## Side-table delivery robot

**Who needs it**
- Office-service firms want to bring sweets and small items to people at their seats. They lease the robots out and maintain them with their own technicians.
- Between deliveries the robot patrols the floor and sends pictures of what lies ahead and behind.

**What it must do**
- Carry 1 kg on a tray that takes our open box, 95 × 112 mm and 63 mm high.
- Bring the tray down to 680 mm or lower for armchairs, and up to 770 mm or higher for desks, in 15 s or less.
- Find its own way at 0.6 m/s or more, and turn round within its own width.
- Stop for feet, chair bases and stair edges.
- Run six hours on a charge, at an average draw of 35 W.

**Where it works**
- Indoors, on hard floors and short carpet, with 6 mm door strips and 1:12 ramps. It must hold still on a ramp, also when switched off.
- A drink spilled on the base must not reach the electronics.

**Limits**
- Base no more than 370 mm across, for office aisles.
- Mass no more than 15 kg, so that one technician can lift it.

**People**
- A hand caught by the moving tray must feel no more than 75 N.
- A latching stop button must halt all motion.

**Fits our docks**
- Each dock holds a 29.4 V, 2 A constant-current, constant-voltage charger for a 25.2 V pack.
- Its two contacts meet the robot 33 mm above the floor, 30° to each side of straight ahead.

**Service**
- The main fuse and the battery's plug can be reached without tools.

**Volume and cost**
- 100 a year.
- Cost to build: about €3,500 each, tooling included. Processes and suppliers are open.

---

## Loads worked out from the brief

I plan for a 12 kg robot with 1 kg on the tray.

- **Ramp:** 13 × 9.81 / 12 = 10.6 N. Rolling drag at 2% adds 2.6 N, and 0.5 m/s² of acceleration adds 6.5 N. The tyres must push with about 20 N.
- **Lift:** the moving tubes and head, estimated at 1.3 kg, and the load weigh 2.3 × 9.81 = 23 N.
- **Energy:** 35 W × 6 h = 210 Wh.

## Turning on the spot without a swaying tray

1. **Two driven wheels sit on an axle through the middle.** A tricycle with its axle 100 mm behind the centre of a 330 mm base would sweep 530 mm. This layout turns within its own circle.

2. **Each 82 mm wheel is keyed straight on its gearmotor.** At 4,000 rpm through 24:1 it runs at 0.72 m/s. The ramp case needs 20 × 0.041 / 2 = 0.41 N m a wheel, against 1.2 N m rated and 2 N m peak. The gearmotor allows 200 N of radial load and its tyre bears about 31 N, so I save an outboard bearing. The two 104 mm motors lie end to end with 6 mm between them.

3. **Both wheels trail from one 16 mm shaft.** Separate sprung arms would resist roll with only 2 × 2.4 N/mm × 130² = 81 N m/rad. A 5 N side push at 860 mm would lean the body until an outrigger touched, at about 2°. With one shaft the wheels rise and drop together and hold the body upright. The price is 0.22° of lean for each millimetre under one tyre.

4. **Two springs of 26 N press the wheels down.** With the drive units' own weight, the tyres bear about 62 N together. At the foot of a 1:12 ramp the wheels must drop 5.4 mm, and they can drop 7.7 mm. The tyres then keep 62 − 4.8 × 5.4 = 36 N, which grips with 22 N at a friction of 0.6. The trailing arms add to that when driving forward and take from it when braking.

5. **A front and a tail caster set the pitch.** Two more casters at the rear stand 3 mm clear of a hard floor and touch when the robot leans or crosses a strip.

## One column from armchair to desk

6. **A single telescopic stage lifts the tray.** A scissor lift would put pinch points beside a seated person, and a second stage would add guides and cost. The room under the lowered head allows a 356 mm outer tube and 250 mm of stroke. The tray runs from 610 to 860 mm, which also serves raised desks. Fully up, the two guides are still 107 mm apart, centre to centre.

7. **A Tr10×2 screw drives it.** A belt would need a brake, while this screw locks itself. At 600 rpm it moves 20 mm/s. The stepper could give 80 N at that speed. Its current is capped for the sake of a trapped hand, which leaves 36 N against the 23 N load and about 5 N of wiper drag.

8. **Four 8 mm rods do two jobs.** They keep the head from turning, and they draw the collar down on a plain sawn tube. The tube therefore needs no threads or welds.

## A hand under or over the tray

9. **The head rests on the lift and is not fixed to it.** It stands on the push tube's cross pin through a spring plunger of 40 to 60 N. Pushed from above, it can give 20 mm. Held from below, it stays behind by up to 30 mm, and the hand bears the head, its load and the cord's pull. A reed switch opens 5 mm off the seat either way and stops the lift, which then backs off. A head fixed to the lift could press on a hand with the motor's full stall force, about 107 N. If the switch failed, a hand under the head would bear that force and the 23 N of head and load, 130 N together. The lift driver therefore caps the motor's current at 0.45 A of its 1 A, so that it stalls at 48 N. At speed that leaves 36 N, less than the 40 N at which the plunger starts to give, so the driver also takes a stall shown by the motor's encoder as a trapped hand, and backs off.

10. **The column's wiper is soft felt.** The empty head comes down by its own weight, so a firm seal could hold it up.

## Seeing feet, edges and desks

11. **Several kinds of sensor share the work.** A lidar scans at about 190 mm through a 254° opening. Three floor sensors, tilted 30° down, cover 0.13 to 0.6 m ahead. Four more hang under the deck and look back through windows in the rear shell, since drop sensors alone would let the robot back into a foot or a chair base. The gaps between their views are at most about 70 mm wide at the base, less than a shoe, and close within 0.3 m behind it. Eight drop sensors stand beside the tyres and the front and tail casters. A depth camera under the head watches desk edges above the scan plane, and two more cameras look ahead and behind.

## Power, cables and spills

12. **The battery is a 25.2 V, 10 Ah pack.** It holds 252 Wh, so 85% of it gives 6.1 h at 35 W. It suits the dock's charger, so none is carried on board.

13. **One coiled cord serves the head.** It runs inside the column, round a sleeve that keeps it off the screw. Where other cables cross the chassis or the deck, most run through bushings.

14. **The base is shaped to shed water.** A foam ring seals the cap on the column, and 3 mm curbs surround the openings for column and lidar below.

## How 100 a year decides the making

- **Shells, band, domes, underbody, head housing:** vacuum-formed ABS, 2.5 mm, then routed. An injection tool at an assumed €20,000 would add €200 to each robot in the first year, for one shell. Forming asks for drafted walls and rounded bends. The front and rear shells share a tool, and so do both domes.
- **Chassis:** 4 mm steel, laser-cut and tapped. Its 2.1 kg lies low, which aluminium would not give.
- **Deck, battery tray, strap, head plate, sensor bracket:** laser-cut sheet, folded where needed.
- **Drive brackets:** 8 mm aluminium, laser-cut, with bores drilled in one jig.
- **Column foot, bearing cap, motor mount, head flange, hubs:** turned aluminium, with the diameters that must run true to each other cut in one chucking where possible.
- **Guide ring and collar:** acetal, which slides dry.
- **Tubes:** stock aluminium, or PVC for the cable sleeve, sawn and drilled where needed.
- **Top cap, sensor holders, bosses, skirt:** printed, since they are small or have undercuts.
- **Bought:** gearmotors with brakes, stepper, screw and nut, bearings, casters, plunger, battery, computer, sensors and cord.

## Building it, and getting back in

1. Fit the chassis with mounts, sensors, posts, swing arm, springs and casters.
2. Add driver boards, battery and strap, then the deck with its lidar and rear floor sensors.
3. Build the column on the bench and bolt it through the deck to four posts.
4. Fit the upper boards, then the shells.
5. Bond the domes on the band, which is their jig. Lower this hood over the column, followed by the cap.
6. Close the underbody. Fit the head on two dowels, then the tray.

For service, the cap slides up, the rear dome's ball studs pull out of their sockets, and a rubber plug opens over the fuse and the battery's plug.

## Check against the brief

- **1 kg and the box:** met for the box; lifting 1 kg is to be tested. The lift needs 23 + 5 = 28 N. With its current capped at 0.45 A, it gives 0.45 × 80 = 36 N at speed, which leaves 8 N for the cord's pull, still to be measured. The box's 147 mm diagonal fits the 187 mm tray.
- **Tray heights:** met, about 612 mm against 680 and 858 mm against 770, where the limit switches stop the lift.
- **Lift time:** 250 / 20 = 12.5 s by calculation, to be tested with 1 kg and the motor's current capped.
- **Speed and turning:** met, 0.72 m/s, within its own circle. Finding its own way rests on the software, to be tested.
- **Stopping for obstacles and edges:** forward, to be tested; I estimate 0.17 m to stop from full speed. The three front views leave gaps about 40 mm wide on the floor; if a chair's foot can slip through, a fourth sensor is needed. In reverse, to be tested too. It is held to 0.2 m/s, from which it brakes in 0.2² / (2 × 0.5) = 0.04 m, after 0.02 m in an assumed 0.1 s of delay. The rear floor sensors, 130 mm up, see the floor from 130 / tan 52.5° = 100 mm behind their eyes, which is 0.08 m behind the base. There is no bumper, so how close behind the base they see a foot has to be tested.
- **Patrol pictures:** the front and rear cameras take them; sending them over Wi-Fi is to be tested.
- **Six hours:** 6.1 h by calculation, to be tested. As the pack ages, more than 85% of its charge must be used, and it must be changed by 210 / 252 = 83% of its first capacity, where even a full discharge gives just six hours.
- **6 mm strips:** forward, an estimated 8 mm, to be tested. In reverse, missed at about 3.5 mm. That stays open: it needs a larger front caster or more load on the tyres. Until then strips are taken forward.
- **Short carpet:** to be tested; the outriggers stand only 3 mm clear.
- **1:12 ramp:** to be tested. At the 13.1 kg estimated below, plus 1 kg, the tyres must push with 21 N, close to their 22 N of grip at its foot. Over the crest the wheels reach their 4.8 mm stop and a caster lifts slightly.
- **Holding still:** met. The brakes give 2 × 1.2 / 0.041 = 59 N, so the tyres' grip is the limit. It is least at the ramp's foot with the nose downhill, where the arms take load off the tyres: 0.6 × 36 / (1 + 0.6 × 26 / 62) = 17 N, against 14.1 × 9.81 / 12 = 11.5 N needed. The screw holds the tray.
- **Spills:** to be tested, above all at the four open windows in the rear shell, whose sensors stand 8 mm behind the wall.
- **Width:** met, 330 mm, or 334 mm over the seam screws' heads, against 370 mm.
- **Mass:** 12 kg planned. The pieces add up to an estimated 13.1 kg, over my plan but under 15 kg; to be weighed.
- **Trapped hand:** to be tested. A hand over the tray bears at most the capped stall force less the weight of the empty head and tubes, 48 − 13 = 35 N. A hand under the head bears the 23 N of head and load and the cord's pull. If the switch failed, it would bear 48 + 23 = 71 N and the cord's pull. That force is to be measured with the switch bridged, since it varies with the screw's friction, and the cap is lowered if it reaches 75 N. That works only while the cord pulls less than about 6 N: at 0.43 A the lift gives 0.43 × 80 = 34 N at speed, just the 28 + 6 N it then needs, and the hand bears 0.43 × 107 + 23 + 6 = 75 N. A stronger cord must be changed for a softer one.
- **Stop button:** met. It cuts the drives and applies the brakes, and the screw locks the lift. But it sits low, under 300 mm up; the buyer must still say whether that will do or the head needs a second button.
- **Dock:** met, with contacts at 33 mm and 30° to each side.
- **Fuse and plug without tools:** not shown yet. The cap's seat stays 54 mm above the 70 mm opening, and the fuse isn't in the model. If a hand can't reach both, the seat's tail must be cut back. Changing the battery itself means lifting the hood and taking off the shells.
- **Cost:** not costed; quotes must be added up against the €3,500 before release. Forming, shared tools, stock tube and direct-mounted wheels serve it.

The main weakness is tipping. With the centre of mass an estimated 15 mm ahead of the axle, the nearest tipping line is 75 mm away. Then 12 × 9.81 × 0.075 / 0.86 ≈ 10 N on the raised tray, diagonally forward, can tip it, and an estimated 6 N straight forward already begins to lift the tail caster. It therefore travels with the tray down. Before release it also needs supports between the driven wheels and the front caster, clear of door strips and as far out as the 370 mm allowed. Even at the very rim they would hold only 12 × 9.81 × 0.185 / 0.86 = 25 N, so a push test must show how hard people push as they reach, and that such a push can't tip it with the tray raised. Until then, standing firm against a push with the tray raised is missed. The supports' place, and how far the robot leans before they touch, have still to be worked out, and the model below doesn't have them.

design.py (build123d, millimetres) builds the pieces and their assembly, and ends with product, the parts list, where each made piece names the folder of its shop programs. Its other words: bodies: what moves as one, the first standing still; joins: how the copies of a body hold; joints: a tree, each at 0 in the pose drawn; after: joints that move first; holds_by: the pair that keeps a setting, or hand, or load; lifted: off the floor for this move; stops: copies that meet at the end of a range; couples: gears, screws, belts and cables; rolls: how it runs on the floor; springs: their two ends; cables: drawn only; order: each copy with the way it comes from, and how far; show: about six seconds of the product at work; along: threaded on before the wire is fixed; in_place: wound, tied or threaded where it sits; carries: the load of its use; yearly: how many are made in a year; spec: the ratings, loads, sizes and flows of such a product; aside: pushed off its place meanwhile; drives: what moves each axis; tools: tool points with their payload; unit: two parts of one bought reducer or screw. Part 1 of 4:

FILE: design.py
"""Side-table delivery robot: a two-wheel base, a telescopic column and a round tray. The front is +Y, the axle lies along X."""
import math
from functools import cache

from build123d import *


# ---------------------------------------------------------------- standards
PITCH = {2.5: 0.45, 3: 0.5, 4: 0.7, 5: 0.8, 6: 1, 8: 1.25, 12: 1.75}  # ISO 261, coarse
TAP_DRILL = {3: 2.5, 4: 3.3, 5: 4.2, 6: 5, 8: 6.8, 12: 10.2}
CLEAR = {2.5: 2.9, 3: 3.4, 4: 4.5, 5: 5.5, 6: 6.6, 8: 9, 12: 13.5}  # ISO 273, medium
SUNK_HEAD = {4: 9}  # ISO 10642
CLINCH_D, CLINCH_L = 4.2, 8  # self-clinching standoffs
INSERT_D, INSERT_L = 5, 8  # heat-set insert M4
TAPPING, TAPPING_PILOT = (2.9, 9.5), (2.3, 9)  # screws for plastics
DRILL_POINT = 118
EDGE = 0.5  # lead-in and edge break

# ---------------------------------------------------------------- skin
WALL, BEND_R, CORNER_R, SEAM = 2.5, 5.5, 4, 0.6  # formed ABS: wall, outer radius, corners in plan, gap between panels
SHELL_Z, SHELL_H, SHELL_R, SHELL_TOP_R = 50, 96.5, 165, 162.5
SHELL_OPENING_R, SHELL_TAB_W = 141, 18  # flange and tabs that lie on the deck
SHELL_SEAM_Y, SEAM_SCREW_ANGLES, SEAM_SCREW_Z = -24, (-3.5, 183.5), (25, 75)  # the shell's halves meet behind the axle, with two screws ahead of each seam
STRIP_W, STRIP_H, STRIP_BACK, STRIP_GAP = 56, 62, 153.5, 0.2  # bonded in the rear half, it laps under the front one; the gap takes up the formed wall's scatter
BAND_Z, BAND_H, BAND_R, BAND_TOP_R = 147, 52, 161, 154
SILL_H, REAR_ANGLE, SLIT_DRAFT = 32, 53, 8  # the scanner looks over the sill; the band is closed to each side of the rear
BAND_BORE, SERVICE_D, SERVICE_AT = 92, 70, (16, -86)  # the plugged opening lies over the fuse and the battery's plug
CURB_H, CURB_W, CURB_R, CURB_DRAFT = 3, 4, 60, 30  # the sill is raised round its openings, against spills
BAND_TOP, BAND_FOOT_WALL = BAND_Z + BAND_H, 2.65  # the sheet is drawn least near the rim
DOME_Z, GLUE_LINE = BAND_TOP + 0.2, 0.08  # the dome stands on its bosses, with its rim just clear of the band
DOME_R, DOME_H, CROWN_R, SHOULDER_R = 150, 82, 260, 100
CAP_R, CAP_REACH, CAP_BORE = 50, 46, 83  # round-ended cap: radius, distance between its centres, hole for the column
CAP_TAB_W, CAP_TAB_Y, CAP_TAB_Z = 20, (42.5, 46, 50), (83, 85)  # a finger hooks under the tab on its nose
SEAL, SEAL_Z, SEAL_SQUEEZE = (88, 5), 74, 1.4  # foam ring under the cap, round the column
PAN_Z, PAN_H, PAN_R, PAN_DRAFT, PAN_CORNER = 42.5, 11.5, 161.5, 3, 5
BELLY_H, BELLY_R, BELLY_FLOOR_R, BELLY_CORNER = 29, 137, 128, 8  # the dark bowl round the motors
PAN_WHEEL, PAN_ARM = ((105, 147), (-45, 45)), ((92, 122), (30, 78))  # the spans of two openings in x and y
PAN_CASTER_HOLE, PAN_CASTER_Y, PAN_SENSOR_HOLE = 72, 120, 12
PAN_POST_R, SKIRT_SCREW_ANGLES, REAR_POST_ANGLES = 149, (32, 66, 114, 148), (246, 294)
SKIRT_H, SKIRT_R, SKIRT_ANGLE, SKIRT_WALL, SKIRT_FLANGE = 16.5, 161, 66, 3, 17
SKIRT_NOTCH, SKIRT_RELIEF = (50, 10.5), 44  # the front caster swivels through the lip and under the flange
CONTACT_ANGLES, CONTACT_DROP, CONTACT_D, CONTACT_L, CONTACT_HEAD = (60, 120), 9.5, 6, 9, (12, 1.5)  # dock contacts
CONTACT_PROUD, LUG, LUG_REACH, WAVE_WASHER = 0.3, (8, 0.8), 14, (3.2, 7, 0.5)  # the lug is clamped on the brass, clear of the plastic
SKIRT_LEAD_R, SKIRT_LEAD_ANGLES = 135, (51, 129)

# ---------------------------------------------------------------- shell fixings and switches
FIX_R, FRONT_FIX_ANGLES, REAR_FIX_ANGLES = 132, (-25, 38, 142, 205), (240, 300)
BOSS_W, BOSS_H, BOSS_INNER_R = 20, 15, 125
BAND_POST_L, DOME_POST_L, PAN_POST_L, LIDAR_POST_L, PILLAR_L = 30, 20, 18, 15, 37
PAN_POST_STUD, PILLAR_STUD = 4, 10  # the underbody's studs end flush with the chassis, under the battery's way out
SEAT_Z, SEAT_T, SEAT_LEDGE = 54, 2.4, 3  # the cap's seat: its underside above the dome's rim, floor and ledge
REGISTER_H, REGISTER_PLAY = 1, 0.2  # a step on the ledge places the seat in the dome, and the cap on the seat
SEAT_LIP, FINGER_NOTCH = 3, 24  # the seat drains through the notch at its tail, where a finger lifts the rear dome
LID_BALL, LID_SOCKET = (6, 4, 7), (9, 4.8, 12)  # stud: ball, neck, drop; socket: hole, throat, length
SOCKET_LIP, SOCKET_BARB = (14, 1.5), (12, 3)  # the lip on the band bears the closing push, the barb under it the opening pull
TIE_EYES, TIE_EYE_W = ((-58, -30), (-58, 0)), 9  # the stop button's lead is tied up to them
PANEL_HOLE, PANEL_NUT = 16.5, (16, 19, 3)  # for 16 mm panel switches
STOP_AT, SWITCH_ANGLE, PANEL_Z = (75, 65), 70, 14  # stop button on the dome; main switch in the band's wall, above its rim
FLOOR_ANGLES, FLOOR_TILT, FLOOR_R, FLOOR_WINDOW = (50, 90, 130), 30, 144, 20  # floor sensors look ahead and down through the band's wall
REAR_FLOOR_ANGLES, REAR_WINDOW, REAR_WINDOW_Z = (230, 260, 280, 310), 28, 68.5  # four more hang under the deck, clear of its posts, and look back through the rear shell
FLOOR_SENSOR, FLOOR_EYE, FLOOR_PITCH = (30, 12, 2), (14, 6), 24
HOLDER, HOLDER_SCREWS = (14, 32, 15), ((-7, 5), (-7, -5))
MAGNET_D, MAGNET_H, CAP_MAGNET_R, CAP_MAGNET_ANGLES = 6, 3, 54.5, (220, 320)

# ---------------------------------------------------------------- frame
CHASSIS_Z, CHASSIS_T, PLATE_D, DECK_T = 63, 4, 310, 3
POST_D, POST_L, POST_THREAD = 12, 74, 12
CHASSIS_TOP = CHASSIS_Z + CHASSIS_T
DECK_Z = CHASSIS_TOP + POST_L
DECK_TOP = DECK_Z + DECK_T
INNER_POST, OUTER_POSTS = 36, ((95, 95), (60, -120))
WHEEL_NOTCH_X, WHEEL_NOTCH_HALF, ACCESS_HOLE = 116, 41, 10
BUSHING_HOLE, BUSHING_BORE, BUSHING_FLANGE, BUSHING_L = 19, 16, (22, 1.5), 5
CHASSIS_BUSHINGS = ((0, -38), (51, -92), (0, 34))
DECK_BUSHINGS = ((66, -55), (-66, -55), (90, 54), (-90, 54))
DROP_R, DROP_PITCH, DROP_BODY, DROP_FLANGE = 149, 27, (18, 12, 14), 4.5
DROP_PAIRS = ((23, 75), (157, 105), (203, 255), (337, 285))  # beside a tyre, beside a caster: on any heading a sensor passes an edge before a wheel does

# ---------------------------------------------------------------- drive: lengths run outward from the motor's face
WHEEL_D, TYRE_AT, TYRE_W, RIM_D, TREAD_GROOVES = 82, 11, 24, 68, 24
AXLE_Z, MOTOR_FACE_X, MOTOR_D, MOTOR_L = WHEEL_D / 2, 107, 32, 104
MOTOR_PILOT, MOTOR_PCD, MOTOR_SHAFT_D, MOTOR_SHAFT_L, MOTOR_COLLAR = 20, 26, 8, 26, (12, 4)
HUB_BOSS_D, RIM_BORE, RIM_FLANGE, HUB_HOLES = 16, 58, (72, 2), (5, 38, 12)
END_NIP, END_THREAD, WASHER_D, WASHER_T = 0.5, 9, 18, 4  # each shaft ends short of the hub that its washer clamps
HUB_END = MOTOR_SHAFT_L + END_NIP
KEY_W, KEY_L, KEY_SEAT, KEY_TOP, KEY_AT = 2, 10, 2.8, 5, 11  # DIN 6885
SLIP = 0.04  # comes off a shaft that slips into a reamed or bored hole

# ---------------------------------------------------------------- suspension: two brackets on one shaft trail the wheels, and springs press them down
PIVOT_Y, PIVOT_Z, PIVOT_D, PIVOT_END_D = 62, 26, 16, 12  # a long, low arm loses little of its load in reverse and in braking
PIVOT_KEY_W, PIVOT_KEY_L, PIVOT_KEY_SEAT, PIVOT_KEY_TOP = 4, 8, 3.5, 7.8  # DIN 6885
BRACKET_T, BRACKET_BOSS_R, BRACKET_EYE_R, HORN_W, HORN_H, HORN_PLAY = 8, 12, 16.5, 12, 58, 1
BUMP, DROOP = 4.5, 7  # degrees: the wheels rise 4.8 and drop 7.7
BUMP_STOP = (10, 8.4, 3)
BLOCK_W, BLOCK_T, BLOCK_SCREW_PITCH, BLOCK_THREAD = 28, 12, 17, 10
PIVOT_BUSH, BUSH_SEAT, BUSH_FLANGE, END_FLOAT = (16.06, 18.04, 11), 18, (24, 1), 0.2
BLOCK_X = MOTOR_FACE_X - END_FLOAT - BUSH_FLANGE[1] - BLOCK_T
SPRING_D, SPRING_WIRE, SPRING_COILS, SPRING_FREE, SPRING_L = 12, 1.4, 12, 36.5, 46  # 26 N each: the tyres bear 62 N, and shed 4.8 N a mm as the body pitches, which rights it
SPRING_X, SPRING_Z, ANCHOR_D, ANCHOR_GROOVE, ANCHOR_STUD = 101, PIVOT_Z + HORN_H, 8, (5, 2), 7
ANCHOR_Y = PIVOT_Y + ANCHOR_GROOVE[0] - SPRING_L

# ---------------------------------------------------------------- casters: the front and tail ones set the pitch; the roll is left to the two wheels, which so share their load
CASTER_D, CASTER_W, CASTER_TRAIL, CASTER_H, STEM_L = 40, 16, 14, 50, 12
END_CASTER_Y = 130  # front and tail caster, on the centre line
REAR_CASTER, OUTRIGGER_GAP = (89, -80), 3  # the rear pair are outriggers, which stand clear of a hard floor
FLANGE_D, FLANGE_T, FLANGE_PCD, MOUNT_BOSS_D = 48, 6, 38, 20

# ---------------------------------------------------------------- battery and electronics
BATTERY, BATTERY_Y = (136, 76, 66), 86
SHEET_T, BATTERY_PLAY, TRAY_L, TRAY_H = 1.5, 0.5, 172, 14
STRAP_W, STRAP_SCREW_X, STRAP_SCREW_PITCH, PAD_SIZE, PAD_SQUEEZE = 50, 79, 28, (100, 40, 3), 1
TONGUE_W, TONGUE_H = 80, 25
STRAP_H = BATTERY[2] + PAD_SIZE[2] - PAD_SQUEEZE + SHEET_T
BOARD_T, BOARD_CORNER, BOARD_INSET, BOARD_HOLE = 1.6, 3, 4, 3.2
DRIVER_SIZE, POWER_SIZE, CONTROLLER_SIZE = (76, 44), (104, 70), (80, 56)
DRIVER_SPOTS = ((66, 0, 90), (-66, 0, 90), (0, -73, 0))  # x, y, turn: right wheel, left wheel, lift
POWER_SPOT, CONTROLLER_SPOT, COMPUTER_SPOT = (0, -95, 0), (92, 0, 90), (-92, 0, 90)
BRIDGE_AT, THERMAL_PAD = (-9, -2), (10, 10, CLINCH_L - CHASSIS_T)  # a pad of 5, drawn as the board squeezes it
DRIVER_PLUGS = {"power": (-23, 15), "motor": (-32, -2), "sensor": (14, -17.5), "limit": (0, -17.5), "pinch": (25, -17.5), "bus in": (34, 6), "bus out": (34, -6)}
POWER_PLUGS = {"battery": (45, 14), "charge": (46, -3), "switch": (22, 28), "stop": (6.5, 29), "right": (-15, 29), "lift": (-25.5, 29), "left": (-36, 29), "thermistor": (-47, 19),
               "computer": (-46, -4), "controller": (29, -20), "monitor": (29, -30), "right brake": (-28, -29), "left brake": (-38, -29), "head": (37, 30)}
CONTROLLER_PLUGS = {"power": (-35, 0), "bus": (-22, 24), "serial": (-8, 24), "head": (8, 24), "floor": (20, 24), "drop 1": (36, -7), "drop 2": (36, 7), "drop 3": (-22, -24),
                    "drop 4": (-9, -24), "monitor": (6, -24)}
COMPUTER_SIZE, COMPUTER_HOLES, COMPUTER_HOLES_X = (85, 56), (58, 49), -10
LIDAR_Y, LIDAR_BASE, LIDAR_HEAD, LIDAR_HOLES, LIDAR_CUT = 92, (56, 23), (43, 18), 43, 62
ANTENNA, ANTENNA_AT = (10, 40, 1), (60, -84)  # each covers the hole that its lead goes down

# ---------------------------------------------------------------- column
STROKE, LEAD = 250, 2
COLUMN_D, COLUMN_WALL, COLUMN_TOP = 80, 2, 508
COLLAR_D, COLLAR_TOP, INNER_D, INNER_WALL = 74, 540, 50, 2
ROD_D, ROD_R, ROD_THREAD, ROD_SEAT, ROD_PLAY, ROD_NIP = 8, 31.5, 15, 8.1, 0.3, 0.5  # four rods guide the lift, and draw the collar down on the tube
TOMMY_HOLE, TOMMY_DROP = 3, 25  # holds a rod while its screw is tightened
PROFILE_PLAY = 0.3  # on the diameter, against drawn tube
COLLAR_BORE, COLLAR_SPIGOT, COLLAR_SEAT, WIPER, WIPER_DROP, WIPER_SQUEEZE = 50.3, 8, (7.6, 4.5), (54, 3), 12, 0.3
FOOT_D, FOOT_T, FOOT_SPIGOT, FOOT_HUB_D, FOOT_H, FOOT_RELIEF = 116, 8, 2, 43, 32, (24, 8)
COLUMN_Z = DECK_TOP + FOOT_T
SCREW_BEARING, BEARING_SHOULDER = (8, 22, 7), 18  # 608
CAP_T, CAP_SPIGOT, CAP_NIP, HUB_SCREW_R, HUB_SCREW_ANGLES = 8, 1.4, 0.4, 17.5, (60, 180, 300)
CORD_D, CORD_R, CORD_SLOT, GROMMET, GROMMET_FLANGE = 5, 17.5, (17.5, 9), (7, 8), (8.8, 3.5)  # the slots pass a USB plug
COIL, COIL_Z = (27, 37), (190, 470)  # 30 turns, 150 long when free: taut at every height, and held clear of the inner tube by the sleeve
BEARINGS_TOP = DECK_TOP + FOOT_H - CAP_SPIGOT + CAP_NIP
CAP_Z = DECK_TOP + FOOT_H + CAP_NIP
MOUNT_D, MOUNT_H, MOUNT_BORE, MOUNT_PLAY, MOUNT_FLOOR, MOUNT_SLOT = 76, 30, 52, 0.15, 4, 28
STEPPER_Z = DECK_TOP - MOUNT_H
STEPPER, STEPPER_HOLES, STEPPER_PILOT, STEPPER_SHAFT = (42, 34), 31, 22, (5, 18)  # short NEMA 17: it stalls at 107 N on the nut, and at 48 N with its current capped
COUPLING, COUPLING_Z, COUPLING_SCREWS = (20, 25), STEPPER_Z + 5, ((5, 2), (20, 2.5))  # set screws: height, flat
SCREW_D, SCREW_Z, SCREW_TAIL, SCREW_TIP = 10, 134, (6, 15), (8, 5.5)  # Tr10x2
NUT_Z, NUT_L, NUT_FLANGE, NUT_FLATS, NUT_THREAD = 182, 22, 3, 19, (18, 1)  # mounted by its M18x1 thread
BUFFER_BORE, BUFFER_CORD = 9, 3
SCREW_SHOULDER, BUFFER_SEAT_D = (12, 1), 16  # the screw's collar is stepped: it stands on the bearing's inner ring alone, and carries the whole lower buffer
SCREW_TOP = NUT_Z + NUT_L + STROKE + BUFFER_CORD
PUSH_D, PUSH_WALL, PIN_D, PIN_L, PIN_DROP, BUSH_L = 22, 2.5, 4, 26, 7, 10
FLOAT, GIVE, PIN_SLOT = 30, 20, 4.3  # the head stands on the push tube's pin by a spring plunger: held from below it floats, held from above it gives
PLUNGER_D, PLUNGER_L, PLUNGER_PIN = 12, 75, (5.5, 21)  # its 40 N of preload carry the head and 1 kg
PINCH_D, PINCH_L, PINCH_AT, TUBE_MAGNET = 6, 55, (0, -17), (22.1, 26, 4)  # this reed opens when the head is 5 off its seat either way, and stops the lift
PLUG_D = PUSH_D - 2 * PUSH_WALL - PROFILE_PLAY
SLEEVE_D, SLEEVE_WALL, SLEEVE_SEAT, SLEEVE_L = 25, 1, 5, 270
RING_Z, RING_D, RING_H, RING_LIP, RING_LEAD_IN = COLUMN_Z + 3, 74, 16, 2, 1
RING_MAGNET, RING_MAGNET_AT, MAGNET_SCREW_L = (3, 4), (31.5, 12.5), 10  # each lies under a set screw
RING_SCREW_Z, RING_SCREW_L, DOG, DOG_HOLE = 8, 14, (3.5, 2.5), 3.6  # ISO 4028 M5
REED, REED_R, REED_PAST = (4, 20), 34.5, 1  # each switch closes 3 from its middle, which is 2 before the buffer
STEM_D, STEM_WALL, REED_SEAT_DEPTH, REED_LEAD_HOLE, REED_NOTCH = 6, 0.9, 6, 3.4, 8.5  # the lower switch stands in the foot, the upper one inside its stem
STEM_NOTCH, STEM_LEAD_IN, GLUE_HOLE = (6.2, 7), 0.8, 2  # the stem runs from foot to collar, so the guide ring never leaves it

# ---------------------------------------------------------------- head
HEAD_Z, HEAD_H, HEAD_R, HEAD_TOP_R, HEAD_BORE = 548, 43.6, 90, 92.5, 51
CHIN_R, CHIN_SHIFT, CHIN_ANGLE = 92, 20, 26  # the bevel under the front is a cone set back from the axis
LIGHT_R, LIGHT_WALL, LIGHT_H, TOP_R, TOP_T = 93, 8, 15, 93.5, 3
HEAD_PLATE_R, HEAD_PLATE_FRONT, HEAD_PLATE_T, CAMERA_TAB = 71, 51, 3, (30, 34)
PILLAR_R, PILLAR_ANGLES, LUG_W = 64, (30, 150, 210, 330), 12
HEAD_PLATE_Z = HEAD_Z + WALL
FLANGE_L, FLANGE_SPIGOT, FLANGE_SCREW_R = 18, 63, 17
FLANGE_SCREW_ANGLES, CROSS_SCREW_ANGLES, CROSS_SCREW_DROP = (60, 180, 300), (90, 210, 330), 6.5
DOWEL_D, DOWEL_L, DOWEL_DEPTH, DOWEL_HOLE, DOWEL_ANGLES = 3, 8, 5, 3.1, (120, 240)  # they aim the head and its cameras
PROP_L, PROP_PAD, PLATE_SLOT_X = 50, (10, 8.4, 4), 19.5  # the plunger stands this far over the plate, and props the middle of the tray
REAR_LENS_RISE, REAR_BEZEL, REAR_BARREL, REAR_NUT, REAR_HOLE = 23, (26, 2), 14, (22, 26, 3), 22.5  # round camera in the back of the head
USB_HUB, USB_HUB_AT = (20, 30, 8), (44, -8)
LIGHT_BOARD_Z = HEAD_PLATE_Z + HEAD_PLATE_T + PILLAR_L
LIGHT_BOARD_R, LIGHT_PLUG_R, LIGHT_PLUGS = (56, 83), 63, {"cord": 270, "pinch": 240, "hub": 0}
LIGHT_Z = LIGHT_BOARD_Z + BOARD_T
TRAY_Z = LIGHT_Z + LIGHT_H + TOP_T
CAMERA, CAMERA_LENS, CAMERA_RISE, CAMERA_PITCH, LENS_HOLE = (30, 14, 24), (14, 9), 24, 18, 16
CAMERA_Y = HEAD_PLATE_FRONT + 2 * HEAD_PLATE_T
DEPTH_CAMERA, DEPTH_Y, DEPTH_Z, DEPTH_PITCH = (90, 25), 47, 524, 45
HANGER_T, HANGER_NECK, HANGER_BAR, HANGER_FLANGE, HANGER_SCREWS, DEPTH_LEAD = 2, 36, (58, 20), 18, (9, 36), (26, 58, 13)
BOX, BOX_WALL, PACKET, PACKET_LEAN = (95, 112, 63), 1.5, (104, 44, 10), 25.5

LOW = (Align.CENTER, Align.CENTER, Align.MIN)
HIGH = (Align.CENTER, Align.CENTER, Align.MAX)


# ================================================================ helpers
def tan(degrees):
    return math.tan(math.radians(degrees))


def cos(degrees):
    return math.cos(math.radians(degrees))


def polar(r, degrees):
    return r * math.cos(math.radians(degrees)), r * math.sin(math.radians(degrees))


def circle_of(r, angles):
    return [polar(r, a) for a in angles]


def both_sides(*points):
    return [(side * x, y) for x, y in points for side in (1, -1)]


def corners(x, y):
    return both_sides((x, y), (x, -y))


def around(centres, points):
    return [(x + u, y + v) for x, y in centres for u, v in points]


def at_height(points, z):
    return [(x, y, z) for x, y in points]


def radial(r, degrees, z):
    """A place whose Z points away from the axis."""
    return Plane((*polar(r, degrees), z), x_dir=(0, 0, 1), z_dir=(*polar(1, degrees), 0)).location


def on_wall(rim, lean, degrees, z):
    """A place on a drafted wall whose rim lies at z = 0, square to it."""
    return radial(rim - lean * z, degrees, z) * Rot(0, math.degrees(math.atan(lean)), 0)


def outline(points, plane=Plane.XZ, radii=None):
    """A closed outline; radii rounds the corners that it numbers."""
    with BuildSketch(plane) as sketch:
        Polygon(*points, align=None)
        for k, r in (radii or {}).items():
            fillet(sketch.vertices().sort_by_distance((*points[k], 0))[0], r)
    return sketch.sketch


def ring_section(bore, outside, low, high, edge=0.0):
    a, b = bore / 2, outside / 2
    if not edge:
        return outline([(a, low), (b, low), (b, high), (a, high)])
    return outline([(a, low), (b - edge, low), (b, low + edge), (b, high - edge), (b - edge, high), (a, high)])


def drill_tip(d):
    return d / 2 / tan(DRILL_POINT / 2)


def drill_depth(d, thread):
    """Full depth of the tap drill under a blind thread."""
    return round(thread + 3.5 * PITCH[d], 1)


class TappedHole(BasePartObject):
    """A blind thread, with its tap drill and the drill's point, running down from each location."""

    def __init__(self, d, thread):
        core, depth = TAP_DRILL[d] / 2, drill_depth(d, thread)
        section = outline([(0, 0), (d / 2, 0), (d / 2, -thread), (core, -thread), (core, -depth), (0, -depth - drill_tip(2 * core))])
        super().__init__(Solid.revolve(section.face(), 360, Axis.Z), mode=Mode.SUBTRACT)


class Bore(BasePartObject):
    """A flat-bottomed hole running down from each location."""

    def __init__(self, d, depth):
        super().__init__(Solid.make_cylinder(d / 2, depth, Plane.XY.offset(-depth)), mode=Mode.SUBTRACT)


def tube(bore, outside, length):
    with BuildPart() as part:
        revolve(ring_section(bore, outside, 0, length), Axis.Z)
    return part.part


def holes(sketch_points, d):
    """A sketch of round holes."""
    with BuildSketch() as sketch:
        with Locations(*sketch_points):
            Circle(d / 2)
    return sketch.sketch


def board_holes(size):
    return corners(size[0] / 2 - BOARD_INSET, size[1] / 2 - BOARD_INSET)


def spot(place, z=0.0):
    x, y, turn = place
    return Location((x, y, z), (0, 0, turn))


def on_spot(place, points):
    return [tuple((spot(place) * Pos(x, y)).position)[:2] for x, y in points]


DIAGONALS = (45, 135, 225, 315)
FLANGE_ANGLES = (90, 210, 330)
INNER_POSTS = corners(INNER_POST, INNER_POST)
POSTS = INNER_POSTS + both_sides(*OUTER_POSTS)
REAR_CASTERS = both_sides(REAR_CASTER)
MOUNT_SPOTS = [*[(x, y, 0) for x, y in REAR_CASTERS], (0, END_CASTER_Y, 180), (0, -END_CASTER_Y, 0)]  # right, left, front, tail
CASTERS = [(x, y, OUTRIGGER_GAP if x else 0) for x, y, _ in MOUNT_SPOTS]
FLANGE_SCREWS = circle_of(FLANGE_PCD / 2, FLANGE_ANGLES)
MOUNT_SCREWS = [p for place in MOUNT_SPOTS for p in on_spot(place, FLANGE_SCREWS)]
PAN_POSTS = circle_of(PAN_POST_R, SKIRT_SCREW_ANGLES + REAR_POST_ANGLES)
STRAP_SCREWS = corners(STRAP_SCREW_X, STRAP_SCREW_PITCH / 2)
PILLARS = circle_of(PILLAR_R, PILLAR_ANGLES)
STEPPER_THREADS = corners(STEPPER_HOLES / 2, STEPPER_HOLES / 2)
STEPPER_SCREWS = circle_of(STEPPER_HOLES / math.sqrt(2), (0, 90, 180, 270))
DROP_ANGLES = [a for pair in DROP_PAIRS for a in pair]
DROP_SPOTS = [(*polar(DROP_R, a), a - 90) for a in DROP_ANGLES]
DROP_SCREWS = [p for place in DROP_SPOTS for p in on_spot(place, both_sides((DROP_PITCH / 2, 0)))]
DRIVER_STUDS = [p for place in DRIVER_SPOTS for p in on_spot(place, board_holes(DRIVER_SIZE))]
DECK_STUDS = on_spot(POWER_SPOT, board_holes(POWER_SIZE)) + on_spot(CONTROLLER_SPOT, board_holes(CONTROLLER_SIZE))
COMPUTER_FIXINGS = [(x + COMPUTER_HOLES_X, y) for x, y in corners(COMPUTER_HOLES[0] / 2, COMPUTER_HOLES[1] / 2)]
COMPUTER_STUDS = on_spot(COMPUTER_SPOT, COMPUTER_FIXINGS)
LIDAR_FIXINGS = [(x, y + LIDAR_Y) for x, y in corners(LIDAR_HOLES / 2, LIDAR_HOLES / 2)]
HOLDER_SPOTS = [(*polar(FLOOR_R, a), a) for a in FLOOR_ANGLES]
HOLDER_FIXINGS = [p for place in HOLDER_SPOTS for p in on_spot(place, HOLDER_SCREWS)]
REAR_HOLDER_SPOTS = [(*polar(FLOOR_R, a), a) for a in REAR_FLOOR_ANGLES]
REAR_HOLDER_FIXINGS = [p for place in REAR_HOLDER_SPOTS for p in on_spot(place, HOLDER_SCREWS)]
BLOCK_SCREWS = both_sides(*[(BLOCK_X + BLOCK_T / 2, PIVOT_Y + way * BLOCK_SCREW_PITCH / 2) for way in (1, -1)])
ANCHORS = both_sides((SPRING_X, ANCHOR_Y))
BRACKET_X = MOTOR_FACE_X + BRACKET_T / 2
STRAP_FIXINGS = around([(0, BATTERY_Y)], STRAP_SCREWS)
CHASSIS_M4 = STRAP_FIXINGS + PAN_POSTS + MOUNT_SCREWS


# ================================================================ skin
def cup_section(r_open, r_closed, height, inset):
    """Half section of a drafted cup that is open at z = 0 and closed at height, inset from its outer skin."""
    lean, way = (r_open - r_closed) / abs(height), math.copysign(1, height)
    side = inset * math.hypot(1, lean)
    top = height - way * inset
    return outline([(0, 0), (r_open - side, 0), (r_open - side - lean * abs(top), top), (0, top)], radii={2: BEND_R - inset})


def shell_body(inset):
    with BuildPart() as body:
        revolve(cup_section(SHELL_R, SHELL_TOP_R, SHELL_H, inset), Axis.Z)
    return body.part


def shell_opening():
    with BuildSketch() as sketch:
        Circle(SHELL_OPENING_R)
        with Locations(*[Location(polar(SHELL_OPENING_R, a), a) for a in FRONT_FIX_ANGLES]):
            SlotCenterToCenter(2 * (SHELL_OPENING_R - FIX_R) + 2, SHELL_TAB_W, mode=Mode.SUBTRACT)
        fillet([v for v in sketch.vertices() if abs(math.hypot(v.X, v.Y) - SHELL_OPENING_R) < 0.01 and abs(v.Y) > 1], CORNER_R)
    return sketch.sketch


SHELL_LEAN = (SHELL_R - SHELL_TOP_R) / SHELL_H
SEAM_SCREWS = [on_wall(SHELL_R, SHELL_LEAN, a, z) for a in SEAM_SCREW_ANGLES for z in SEAM_SCREW_Z]


def shell_half(side):
    """What lies ahead of the seams (side 1), or behind them (side -1)."""
    with BuildPart() as shell:
        add(shell_body(0))
        add(shell_body(WALL), mode=Mode.SUBTRACT)
        extrude(shell_opening(), SHELL_H, dir=(0, 0, 1), mode=Mode.SUBTRACT)
        with Locations(*at_height(circle_of(FIX_R, FRONT_FIX_ANGLES), SHELL_H)):
            Bore(CLEAR[4], WALL)
        with Locations(*SEAM_SCREWS):
            Bore(CLEAR[3], 2 * WALL)
        split(bisect_by=Plane((0, SHELL_SEAM_Y + side * SEAM / 2, 0), z_dir=(0, side, 0)))
    return shell.part


def make_front_shell():
    return shell_half(1)


def make_rear_shell():
    with BuildPart() as shell:
        add(shell_half(-1))
        with Locations(*[on_wall(SHELL_R, SHELL_LEAN, a, REAR_WINDOW_Z) for a in REAR_FLOOR_ANGLES]):
            Bore(REAR_WINDOW, 2 * WALL)
    return shell.part


def make_seam_strip():
    """Its origin lies on the shell's axis, at the height of the rim."""
    with BuildPart() as strip:
        with BuildSketch(radial(STRIP_BACK, 0, sum(SEAM_SCREW_Z) / 2)):
            RectangleRounded(STRIP_H, STRIP_W, CORNER_R)
        extrude(amount=SHELL_R - STRIP_BACK)
        add(shell_body(WALL + STRIP_GAP), rotation=(0, 0, 180), mode=Mode.INTERSECT)
        with Locations(*[on_wall(SHELL_R, SHELL_LEAN, 0, z) for z in SEAM_SCREW_Z]):
            Bore(TAPPING_PILOT[0], SHELL_R - STRIP_BACK)
    return strip.part


BAND_LEAN = (BAND_R - BAND_TOP_R) / BAND_H


def on_band(angle):
    """A place on the band's wall, square to it."""
    return on_wall(BAND_R, BAND_LEAN, angle, PANEL_Z)


def band_body(inset):
    """The band up to the sill all round, and up to the dome at the rear."""
    lean, top, sill, far = BAND_LEAN, BAND_H - inset, SILL_H - inset, 2 * BAND_R
    flare = CURB_H * tan(CURB_DRAFT)
    curb = CURB_W + flare - inset * tan(45 - CURB_DRAFT / 2)
    rim = BAND_R - inset * math.hypot(1, lean)
    edge = lambda z: inset * math.hypot(1, tan(SLIT_DRAFT)) + (z - BAND_H) * tan(SLIT_DRAFT)
    inward = [Vector(*polar(1, 270 + side * (REAR_ANGLE - 90)), 0) for side in (1, -1)]
    planes = [Plane((0, 0, 0), way, way.cross(Vector(0, 0, 1))) for way in inward]
    with BuildPart() as rear:
        Cone(rim, rim - lean * top, top, align=LOW)
        for plane in planes:
            extrude(outline([(edge(0), 0), (far, 0), (far, BAND_H + 1), (edge(BAND_H + 1), BAND_H + 1)], plane), far, both=True, mode=Mode.INTERSECT)
        fillet([e for e in rear.edges() if e.bounding_box().size.Z > 1], BEND_R + 1 - inset)
        fillet(rear.faces().sort_by(Axis.Z)[-1].edges(), BEND_R - inset)
    with BuildPart() as body:
        revolve(cup_section(BAND_R, BAND_R - lean * SILL_H, SILL_H, inset), Axis.Z)
        with BuildSketch(Plane.XY.offset(sill)) as foot:
            Circle(CURB_R + curb)
            RectangleRounded(LIDAR_CUT + 2 * curb, LIDAR_Y + LIDAR_CUT / 2 + curb, CORNER_R + 2 + curb, align=(Align.CENTER, Align.MIN))
            fillet([v for v in foot.vertices() if 1 < v.Y < CURB_R], 3 * CURB_W - curb)
        extrude(amount=CURB_H, taper=CURB_DRAFT)
        add(rear.part)
        for plane, side in zip(planes, (1, -1)) if inset else ():  # the wall runs round the foot of the step
            for z, reach in ((sill, BAND_TOP_R - BEND_R + 2), (sill + CURB_H, CURB_R + curb - flare / 2)):
                toe = outline([(edge(z) - inset / 2, z), (edge(z), z - 1), (edge(z) + 1, z), (edge(z + inset / 2), z + inset / 2)], plane)
                extrude(toe, reach, dir=(*polar(1, 270 + side * REAR_ANGLE), 0))
    return body.part


def band_openings():
    with BuildSketch() as sketch:
        Circle(BAND_BORE / 2)
        with Locations(SERVICE_AT):
            Circle(SERVICE_D / 2)
        with Locations((0, LIDAR_Y)):
            RectangleRounded(LIDAR_CUT, LIDAR_CUT, CORNER_R + 2)
    return sketch.sketch


BAND_WINDOWS = [(on_band(SWITCH_ANGLE), PANEL_HOLE), *[(on_band(a), FLOOR_WINDOW) for a in FLOOR_ANGLES]]


def make_band():
    with BuildPart() as band:
        add(band_body(0))
        add(band_body(WALL), mode=Mode.SUBTRACT)
        extrude(band_openings(), BAND_H, dir=(0, 0, 1), mode=Mode.SUBTRACT)
        for d, points in ((CLEAR[4], circle_of(FIX_R, FRONT_FIX_ANGLES) + both_sides(ANTENNA_AT)), (LID_SOCKET[0], circle_of(FIX_R, REAR_FIX_ANGLES)), (CLEAR[3], HOLDER_FIXINGS)):
            extrude(holes(points, d), BAND_H, mode=Mode.SUBTRACT)
        for place, d in BAND_WINDOWS:
            with Locations(place):
                Bore(d, WALL + 1)
    return band.part


HOLDER_FACE = Pos(0, 0, -HOLDER[2] / 2) * Rot(0, 90 + FLOOR_TILT, 0)
FLOOR_FIXINGS = [(0, way * FLOOR_PITCH / 2) for way in (1, -1)]


def make_floor_sensor_holder():
    """A wedge under the band's sill or the deck. Its origin lies on its top, over the middle of the sensor's seat."""
    back, width, height = HOLDER
    lean = height / 2 * tan(FLOOR_TILT)
    with BuildPart() as holder:
        extrude(outline([(-back, 0), (-back, -height), (-lean, -height), (lean, 0)]), width / 2, both=True)
        with Locations(*HOLDER_SCREWS, *[HOLDER_FACE * Pos(x, y) for x, y in FLOOR_FIXINGS]):
            Bore(*TAPPING_PILOT)
    return holder.part


CROWN_Z = DOME_H - CROWN_R  # centre of the crown; the shoulder is tangent to it and runs through the rim
_rim = math.hypot(DOME_R, CROWN_Z)
_arm = CROWN_R - SHOULDER_R
SHOULDER_ANGLE = math.degrees(math.atan2(DOME_R, -CROWN_Z) - math.acos((_arm ** 2 + _rim ** 2 - SHOULDER_R ** 2) / (2 * _arm * _rim)))
SHOULDER_AT = (polar(_arm, SHOULDER_ANGLE)[1], CROWN_Z + polar(_arm, SHOULDER_ANGLE)[0])


def dome_rim(inset, z=0.0):
    return SHOULDER_AT[0] + math.sqrt((SHOULDER_R - inset) ** 2 - (z - SHOULDER_AT[1]) ** 2)


def dome_height(r, inset):
    if r < polar(CROWN_R - inset, SHOULDER_ANGLE)[1]:
        return CROWN_Z + math.sqrt((CROWN_R - inset) ** 2 - r ** 2)
    return SHOULDER_AT[1] + math.sqrt(max((SHOULDER_R - inset) ** 2 - (r - SHOULDER_AT[0]) ** 2, 0))


def dome_body(inset):
    rise, reach = polar(CROWN_R - inset, SHOULDER_ANGLE)
    rim, knee, apex = (dome_rim(inset), 0), (reach, CROWN_Z + rise), (0, DOME_H - inset)
    with BuildPart() as body:
        with BuildSketch(Plane.XZ):
            with BuildLine():
                RadiusArc(rim, knee, inset - SHOULDER_R)
                RadiusArc(knee, apex, inset - CROWN_R)
                Polyline(apex, (0, 0), rim)
            make_face()
        revolve(axis=Axis.Z)
    return body.part


def cap_outline(grow):
    with BuildSketch() as sketch:
        with Locations((0, -CAP_REACH / 2)):
            SlotCenterToCenter(CAP_REACH, 2 * (CAP_R + grow), rotation=90)
    return sketch.sketch


def rear_sector(grow):
    apex = grow / math.sin(math.radians(REAR_ANGLE))
    x, y = polar(2 * DOME_R, 270 + REAR_ANGLE)
    return outline([(0, apex), (-x, y + apex), (x, y + apex)], Plane.XY)


def on_crown(r, angle, inset=0.0):
    """A place on the crown's outer face, or on a face inside it, square to it."""
    tilt = math.degrees(math.asin(r / (CROWN_R - inset)))
    return Pos(0, 0, CROWN_Z) * Rot(0, 0, angle) * Rot(0, tilt, 0) * Pos(0, 0, CROWN_R - inset)


def crown_sag(across):
    return across ** 2 / (8 * CROWN_R)


STOP_PLACE = on_crown(*STOP_AT)


def make_front_dome():
    with BuildPart() as dome:
        add(dome_body(0))
        add(dome_body(WALL), mode=Mode.SUBTRACT)
        extrude(cap_outline(SEAM / 2), DOME_H, mode=Mode.SUBTRACT)
        extrude(rear_sector(SEAM / 2), DOME_H, dir=(0, 0, 1), mode=Mode.SUBTRACT)
        with Locations(STOP_PLACE):
            Bore(PANEL_HOLE, 2 * WALL)
    return dome.part


def make_rear_dome():
    with BuildPart() as dome:
        add(dome_body(0))
        add(dome_body(WALL), mode=Mode.SUBTRACT)
        extrude(cap_outline(SEAM / 2), DOME_H, mode=Mode.SUBTRACT)
        extrude(rear_sector(-SEAM / 2), DOME_H, dir=(0, 0, 1), mode=Mode.INTERSECT)
    return dome.part


def cap_rim(outer, inner, low, inset):
    """What lies between two outlines of the cap, from low up to a face inside the dome."""
    with BuildPart() as rim:
        with BuildSketch(Plane.XY.offset(low)):
            add(cap_outline(outer))
            add(cap_outline(inner), mode=Mode.SUBTRACT)
        extrude(amount=DOME_H)
        add(dome_body(inset), mode=Mode.INTERSECT)
    return rim.part


def make_top_cap():
    """Closes the dome round the column; two magnets hold it on its seat."""
    (back, stem, nose), (hook, top), root = CAP_TAB_Y, CAP_TAB_Z, dome_height(CAP_TAB_Y[1], WALL / 2)
    with BuildPart() as cap:
        add(dome_body(0))
        add(dome_body(WALL), mode=Mode.SUBTRACT)
        extrude(cap_outline(-SEAM / 2), DOME_H, mode=Mode.INTERSECT)
        add(cap_rim(SEAM, -SEAT_LEDGE - REGISTER_PLAY, SEAT_Z, WALL - REGISTER_H - GLUE_LINE), mode=Mode.SUBTRACT)
        revolve(ring_section(0, SEAL[0] + 1, SEAL_Z, root), Axis.Z)
        extrude(outline([(back, root), (stem, root), (stem, hook), (nose, hook), (nose, top), (back, top)], Plane.YZ, {2: 1, 4: 1, 5: 2}), CAP_TAB_W / 2, both=True)
        Cylinder(CAP_BORE / 2, DOME_H, align=LOW, mode=Mode.SUBTRACT)
    return cap.part


def make_column_seal():
    return tube(COLUMN_D - 2 * SEAL_SQUEEZE, *SEAL)


def dome_boss(rise):
    """A block that fits the dome's inside when its seat lies rise above the band."""
    with BuildPart() as boss:
        with Locations((BOSS_INNER_R - FIX_R, 0)):
            Box(DOME_R - BOSS_INNER_R, BOSS_W, BOSS_H - rise, align=(Align.MIN, Align.CENTER, Align.MIN))
        fillet(boss.edges().filter_by(Axis.Z).group_by(Axis.X)[0], CORNER_R)
        with Locations((-FIX_R, 0, -rise)):
            add(dome_body(WALL), mode=Mode.INTERSECT)
        Cylinder(INSERT_D / 2, INSERT_L + 2, align=LOW, mode=Mode.SUBTRACT)
    return boss.part


def make_dome_boss():
    return dome_boss(0)


def make_rear_dome_boss():
    return dome_boss(SOCKET_LIP[1])


def under_crown(angle):
    return on_crown(CAP_MAGNET_R, angle, WALL)


def make_cap_seat():
    """Carries the cap and the rear dome's upper edge, and leans on the column when the dome is knocked."""
    with BuildPart() as seat:
        with BuildSketch(Plane.XY.offset(SEAT_Z)):
            add(cap_outline(SEAT_LEDGE))
        extrude(amount=DOME_H)
        with BuildSketch(Plane.XY.offset(SEAT_Z + SEAT_T)):
            add(cap_outline(-SEAT_LEDGE))
            with Locations(*circle_of(CAP_MAGNET_R, CAP_MAGNET_ANGLES)):
                Circle(MAGNET_D + 1, mode=Mode.SUBTRACT)
        extrude(amount=DOME_H, mode=Mode.SUBTRACT)
        add(dome_body(WALL + GLUE_LINE), mode=Mode.INTERSECT)
        add(cap_rim(SEAM / 2 - REGISTER_PLAY, -SEAT_LEDGE, SEAT_Z, WALL - REGISTER_H))
        revolve(ring_section(0, CAP_BORE + 2 * SEAT_T, SEAT_Z, SEAT_Z + SEAT_T + SEAT_LIP), Axis.Z)
        extrude(holes([(0, 0)], CAP_BORE), DOME_H, mode=Mode.SUBTRACT)
        with Locations((0, -CAP_REACH - CAP_R, SEAT_Z + SEAT_T)):
            Box(FINGER_NOTCH, FINGER_NOTCH, DOME_H, align=LOW, mode=Mode.SUBTRACT)
        with BuildSketch(Plane.XY.offset(SEAT_Z)):
            with Locations(*TIE_EYES):
                Circle(TIE_EYE_W / 2)
                Rectangle(TIE_EYE_W, TIE_EYE_W, align=(Align.MIN, Align.CENTER))
                Circle(CLEAR[3] / 2, mode=Mode.SUBTRACT)
        extrude(amount=SEAT_T)
        with Locations(*[under_crown(a) * Pos(0, 0, 1) for a in CAP_MAGNET_ANGLES]):
            Bore(MAGNET_D + 0.2, 2 * MAGNET_H + 1)
            Bore(MAGNET_D + 1.6, MAGNET_H + 0.5)
    return seat.part


def pan_body(inset):
    """The dish, with its rim at z = 0, and the bowl under it."""
    shelf, floor = inset - PAN_H, inset - PAN_H - BELLY_H
    lean = (BELLY_R - BELLY_FLOOR_R) / BELLY_H
    rim, side = PAN_R - inset, inset * (math.hypot(1, lean) - lean)
    section = outline([(0, 0), (rim, 0), (rim + shelf * tan(PAN_DRAFT), shelf), (BELLY_R - side, shelf), (BELLY_FLOOR_R - side, floor), (0, floor)],
                      radii={2: PAN_CORNER - inset, 3: WALL + inset, 4: BELLY_CORNER - inset})
    with BuildPart() as body:
        revolve(section, Axis.Z)
    return body.part


def pan_wheel_openings():
    """For each side, one opening for the wheel and one that overlaps it, for the bracket's pivot."""
    openings = []
    for (inner, outer), (rear, front) in (PAN_WHEEL, PAN_ARM):
        for centre in both_sides(((inner + outer) / 2, (rear + front) / 2)):
            with BuildSketch() as sketch:
                with Locations(centre):
                    RectangleRounded(outer - inner, front - rear, CORNER_R + 2)
            openings.append(sketch.sketch)
    return openings


PAN_HOLES = {PAN_CASTER_HOLE: [*REAR_CASTERS, (0, PAN_CASTER_Y), (0, -PAN_CASTER_Y)], PAN_SENSOR_HOLE: circle_of(DROP_R, DROP_ANGLES) + circle_of(SKIRT_LEAD_R, SKIRT_LEAD_ANGLES)
             + circle_of(FIX_R, FRONT_FIX_ANGLES), CLEAR[4]: PAN_POSTS}  # a key reaches the shell screws with the underbody on


def make_underbody():
    with BuildPart() as pan:
        add(pan_body(0))
        add(pan_body(WALL), mode=Mode.SUBTRACT)
        for opening in pan_wheel_openings():
            extrude(opening, -PAN_H - BELLY_H, mode=Mode.SUBTRACT)
        for d, points in PAN_HOLES.items():
            extrude(holes(points, d), -PAN_H - BELLY_H, mode=Mode.SUBTRACT)
    return pan.part


def make_front_skirt():
    inner, lip = SKIRT_R - SKIRT_FLANGE, SKIRT_R - SKIRT_WALL
    section = outline([(inner, 0), (SKIRT_R, 0), (SKIRT_R, -SKIRT_H), (lip, -SKIRT_H), (lip, -SKIRT_WALL), (inner, -SKIRT_WALL)],
                      Plane.XZ.rotated((0, 0, 90 - SKIRT_ANGLE)), {2: 2})
    with BuildPart() as skirt:
        revolve(section, Axis.Z, 2 * SKIRT_ANGLE)
        with Locations(*circle_of(PAN_POST_R, SKIRT_SCREW_ANGLES)):
            Bore(CLEAR[4] + 0.3, SKIRT_WALL)
        with Locations(*[Location(polar(SKIRT_R - 1, a), a) for a in CONTACT_ANGLES]):
            Box(CONTACT_L - CONTACT_PROUD - 1, 16, SKIRT_H - 1, align=(Align.MAX, Align.CENTER, Align.MAX))
        with Locations(*[radial(SKIRT_R, a, -CONTACT_DROP) for a in CONTACT_ANGLES]):
            Bore(CONTACT_D + 0.3, CONTACT_L)
        with Locations((0, SKIRT_R, -SKIRT_H)):
            Box(SKIRT_NOTCH[0], SKIRT_FLANGE, SKIRT_NOTCH[1], align=LOW, mode=Mode.SUBTRACT)
        with BuildSketch():  # the flange clears the caster's crown and the view of four drop sensors
            with Locations((0, END_CASTER_Y)):
                Circle(SKIRT_RELIEF / 2)
            with Locations(*[Location(polar(inner, a), a) for a in DROP_ANGLES[:4]]):
                RectangleRounded(2 * (DROP_R - inner) + PAN_SENSOR_HOLE, PAN_SENSOR_HOLE, 2)
        extrude(amount=-SKIRT_WALL, mode=Mode.SUBTRACT)
    return skirt.part


CONTACT_OUTLINE = [(CONTACT_D / 2 - EDGE, -CONTACT_L), (CONTACT_D / 2, EDGE - CONTACT_L), (CONTACT_D / 2, 0), (CONTACT_HEAD[0] / 2, 0),
                   (CONTACT_HEAD[0] / 2, CONTACT_HEAD[1] - EDGE), (CONTACT_HEAD[0] / 2 - EDGE, CONTACT_HEAD[1])]
CONTACT_THREAD = 6


def solid_section(points):
    return outline([(0, points[0][1]), *points, (0, points[-1][1])])


def make_charging_contact():
    with BuildPart() as contact:
        revolve(solid_section(CONTACT_OUTLINE), Axis.Z)
        with Locations(Pos(0, 0, -CONTACT_L) * Rot(180, 0, 0)):
            TappedHole(3, CONTACT_THREAD)
    return contact.part

# ================================================================ frame
HORN_SLOT = (BRACKET_T + 2 * HORN_PLAY, HORN_W / cos(DROOP) + 2 * (CHASSIS_TOP - PIVOT_Z) * tan(DROOP))  # its rear end stops the wheels' drop


def chassis_blank():
    with BuildSketch() as sketch:
        Circle(PLATE_D / 2)
        with Locations(*both_sides((PLATE_D / 2, 0))):
            RectangleRounded(PLATE_D - 2 * WHEEL_NOTCH_X, 2 * WHEEL_NOTCH_HALF, 4, mode=Mode.SUBTRACT)
        fillet([v for v in sketch.vertices() if abs(v.X) > WHEEL_NOTCH_X + 10], 4)
        with Locations(*both_sides((BRACKET_X, PIVOT_Y))):
            RectangleRounded(*HORN_SLOT, HORN_PLAY, mode=Mode.SUBTRACT)
        for d, points in ((CLEAR[5], POSTS + BLOCK_SCREWS), (CLEAR[8], REAR_CASTERS), (ACCESS_HOLE, circle_of(FIX_R, FRONT_FIX_ANGLES)), (BUSHING_HOLE, CHASSIS_BUSHINGS)):
            add(holes(points, d), mode=Mode.SUBTRACT)
    return sketch.sketch


def make_chassis_plate():
    with BuildPart() as plate:
        extrude(chassis_blank(), CHASSIS_T)
        for d, points in ((5, ANCHORS), (4, CHASSIS_M4), (3, DROP_SCREWS), (CLINCH_D, DRIVER_STUDS)):
            extrude(holes(points, d), CHASSIS_T, mode=Mode.SUBTRACT)
    return plate.part


def deck_blank():
    with BuildSketch() as sketch:
        Circle(PLATE_D / 2)
        Circle(MOUNT_D / 2 + 2, mode=Mode.SUBTRACT)
        for d, points in ((CLEAR[5], POSTS), (CLEAR[4], circle_of(FIX_R, FRONT_FIX_ANGLES)), (BUSHING_HOLE, DECK_BUSHINGS), (CLEAR[3], LIDAR_FIXINGS + REAR_HOLDER_FIXINGS), (ACCESS_HOLE, STRAP_FIXINGS)):
            add(holes(points, d), mode=Mode.SUBTRACT)
    return sketch.sketch


def make_deck():
    with BuildPart() as deck:
        extrude(deck_blank(), DECK_T)
        extrude(holes(DECK_STUDS + COMPUTER_STUDS, CLINCH_D), DECK_T, mode=Mode.SUBTRACT)
    return deck.part


def make_post():
    with BuildPart() as post:
        revolve(ring_section(0, POST_D, 0, POST_L, EDGE), Axis.Z)
        with Locations(Pos(0, 0, POST_L), Rot(180, 0, 0)):
            TappedHole(5, POST_THREAD)
    return post.part


BATTERY_REACH = BATTERY[1] / 2 + BATTERY_PLAY + SHEET_T  # to the outside of the tray's lip and of the strap's tongue
TRAY_HOLES = STRAP_SCREWS + [(0, END_CASTER_Y - FLANGE_PCD / 2 - BATTERY_Y)]  # the last clears a screw of the caster mount
STRAP_SPAN = BATTERY[0] + 2 * (BATTERY_PLAY + SHEET_T)


def make_battery_tray():
    """Open at the front: with the strap's four screws out, battery and strap slide out under the deck."""
    front, w, t = BATTERY[1] / 2, BATTERY_REACH, SHEET_T
    section = outline([(front, 0), (front, t), (t - w, t), (t - w, TRAY_H), (-w, TRAY_H), (-w, 0)], Plane.YZ, {2: t, 5: 2 * t})
    with BuildPart() as tray:
        extrude(section, TRAY_L / 2, both=True)
        extrude(holes(TRAY_HOLES, CLEAR[4]), t, mode=Mode.SUBTRACT)
    return tray.part


def make_battery_strap():
    w, t, h, end = STRAP_SPAN / 2, SHEET_T, STRAP_H, TRAY_L / 2
    right = [(w - t, h - t), (w - t, 0), (end, 0), (end, t), (w, t), (w, h)]
    section = outline(right + [(-x, z) for x, z in reversed(right)], radii={0: t, 1: 2 * t, 4: t, 5: 2 * t, 6: 2 * t, 7: t, 10: 2 * t, 11: t})
    y = BATTERY_REACH
    tongue = outline([(0, h - t), (y - t, h - t), (y - t, h - TONGUE_H), (y, h - TONGUE_H), (y, h), (0, h)], Plane.YZ, {1: t, 4: 2 * t})
    with BuildPart() as strap:
        extrude(section, STRAP_W / 2, both=True)
        extrude(tongue, TONGUE_W / 2, both=True)
        extrude(holes(STRAP_SCREWS, CLEAR[4]), t, mode=Mode.SUBTRACT)
    return strap.part


def make_battery_pad():
    with BuildPart() as pad:
        with BuildSketch():
            RectangleRounded(*PAD_SIZE[:2], 3)
        extrude(amount=PAD_SIZE[2])
    return pad.part


# ================================================================ drive and suspension
AXLE_AT = (-PIVOT_Y, AXLE_Z - PIVOT_Z)  # seen from the pivot
MOTOR_SCREWS = circle_of(MOTOR_PCD / 2, DIAGONALS)
BRACKET_TOP = AXLE_AT[1] + BRACKET_EYE_R
BUMP_STOP_Y = PIVOT_Y - (CHASSIS_Z - BUMP_STOP[2] - PIVOT_Z - BRACKET_TOP / cos(BUMP)) / tan(BUMP) + BUMP_STOP[1] / 2


def bracket_outline():
    """The same for both sides. Its origin is the pivot; the horn rises through the chassis to the spring."""
    span, lean = math.hypot(*AXLE_AT), math.degrees(math.atan2(AXLE_AT[1], PIVOT_Y))
    under = 270 - lean + math.degrees(math.asin((BRACKET_EYE_R - BRACKET_BOSS_R) / span))  # where the lower edge touches eye and boss
    w, eye = HORN_W / 2, around([AXLE_AT], [polar(BRACKET_EYE_R, under)])[0]
    with BuildSketch() as sketch:
        add(outline([(AXLE_AT[0], BRACKET_TOP), eye, polar(BRACKET_BOSS_R, under), (w, 0), (w, HORN_H), (-w, HORN_H), (-w, BRACKET_TOP)], Plane.XY, {6: CORNER_R}))
        for centre, r in (((0, 0), BRACKET_BOSS_R), (AXLE_AT, BRACKET_EYE_R), ((0, HORN_H), w)):
            with Locations(centre):
                Circle(r)
        fillet(sketch.vertices().sort_by_distance((w, BRACKET_BOSS_R, 0))[0], CORNER_R)
    return sketch.sketch


def make_drive_bracket():
    with BuildPart() as bracket:
        extrude(bracket_outline(), BRACKET_T)
        for d, points in ((PIVOT_END_D, [(0, 0)]), (MOTOR_PILOT, [AXLE_AT]), (CLEAR[3], around([AXLE_AT], MOTOR_SCREWS)), (5, [(0, HORN_H)])):
            extrude(holes(points, d), BRACKET_T, mode=Mode.SUBTRACT)
        Box(PIVOT_KEY_TOP, PIVOT_KEY_W, BRACKET_T, align=(Align.MIN, Align.CENTER, Align.MIN), mode=Mode.SUBTRACT)
    return bracket.part


PIVOT_END, _pivot_seat = MOTOR_FACE_X + BRACKET_T - END_NIP, (PIVOT_END_D - SLIP) / 2
PIVOT_OUTLINE = [(_pivot_seat - EDGE, PIVOT_END), (_pivot_seat, PIVOT_END - EDGE), (_pivot_seat, MOTOR_FACE_X), (PIVOT_D / 2 - EDGE, MOTOR_FACE_X), (PIVOT_D / 2, MOTOR_FACE_X - EDGE)]


def make_pivot_shaft():
    """Ties the two brackets together, so that the wheels rise and drop as one and the robot doesn't lean."""
    with BuildPart() as shaft:
        revolve(solid_section([(r, -z) for r, z in PIVOT_OUTLINE] + PIVOT_OUTLINE[::-1]), Axis.Z)
        with Locations(Pos(0, 0, PIVOT_END), Rot(180, 0, 0) * Pos(0, 0, PIVOT_END)):
            TappedHole(4, END_THREAD)
        with BuildSketch(radial(PIVOT_KEY_SEAT, 0, 0)):
            with Locations(*both_sides((PIVOT_END, 0))):
                SlotCenterToCenter(2 * PIVOT_KEY_L, PIVOT_KEY_W)
        extrude(amount=PIVOT_D, mode=Mode.SUBTRACT)
    return shaft.part


BLOCK_TOP = CHASSIS_Z - PIVOT_Z


def block_outline():
    w, low = BLOCK_W / 2, -BRACKET_BOSS_R
    return outline([(-w, low), (w, low), (w, BLOCK_TOP), (-w, BLOCK_TOP)], Plane.XY, {0: 10, 1: 10})


def make_pivot_block():
    r = BUSH_SEAT / 2
    with BuildPart() as block:
        extrude(block_outline(), BLOCK_T)
        revolve(solid_section([(r, 0), (r, BLOCK_T - EDGE), (r + EDGE, BLOCK_T)]), Axis.Z, mode=Mode.SUBTRACT)
        with Locations(*[Plane((x, BLOCK_TOP, z), z_dir=(0, 1, 0)).location for x, z in both_sides((BLOCK_SCREW_PITCH / 2, BLOCK_T / 2))]):
            TappedHole(5, BLOCK_THREAD)
    return block.part


def make_wheel_spring():
    # The room that its coils and hooks take
    return tube(SPRING_D - 2 * SPRING_WIRE, SPRING_D, SPRING_L)
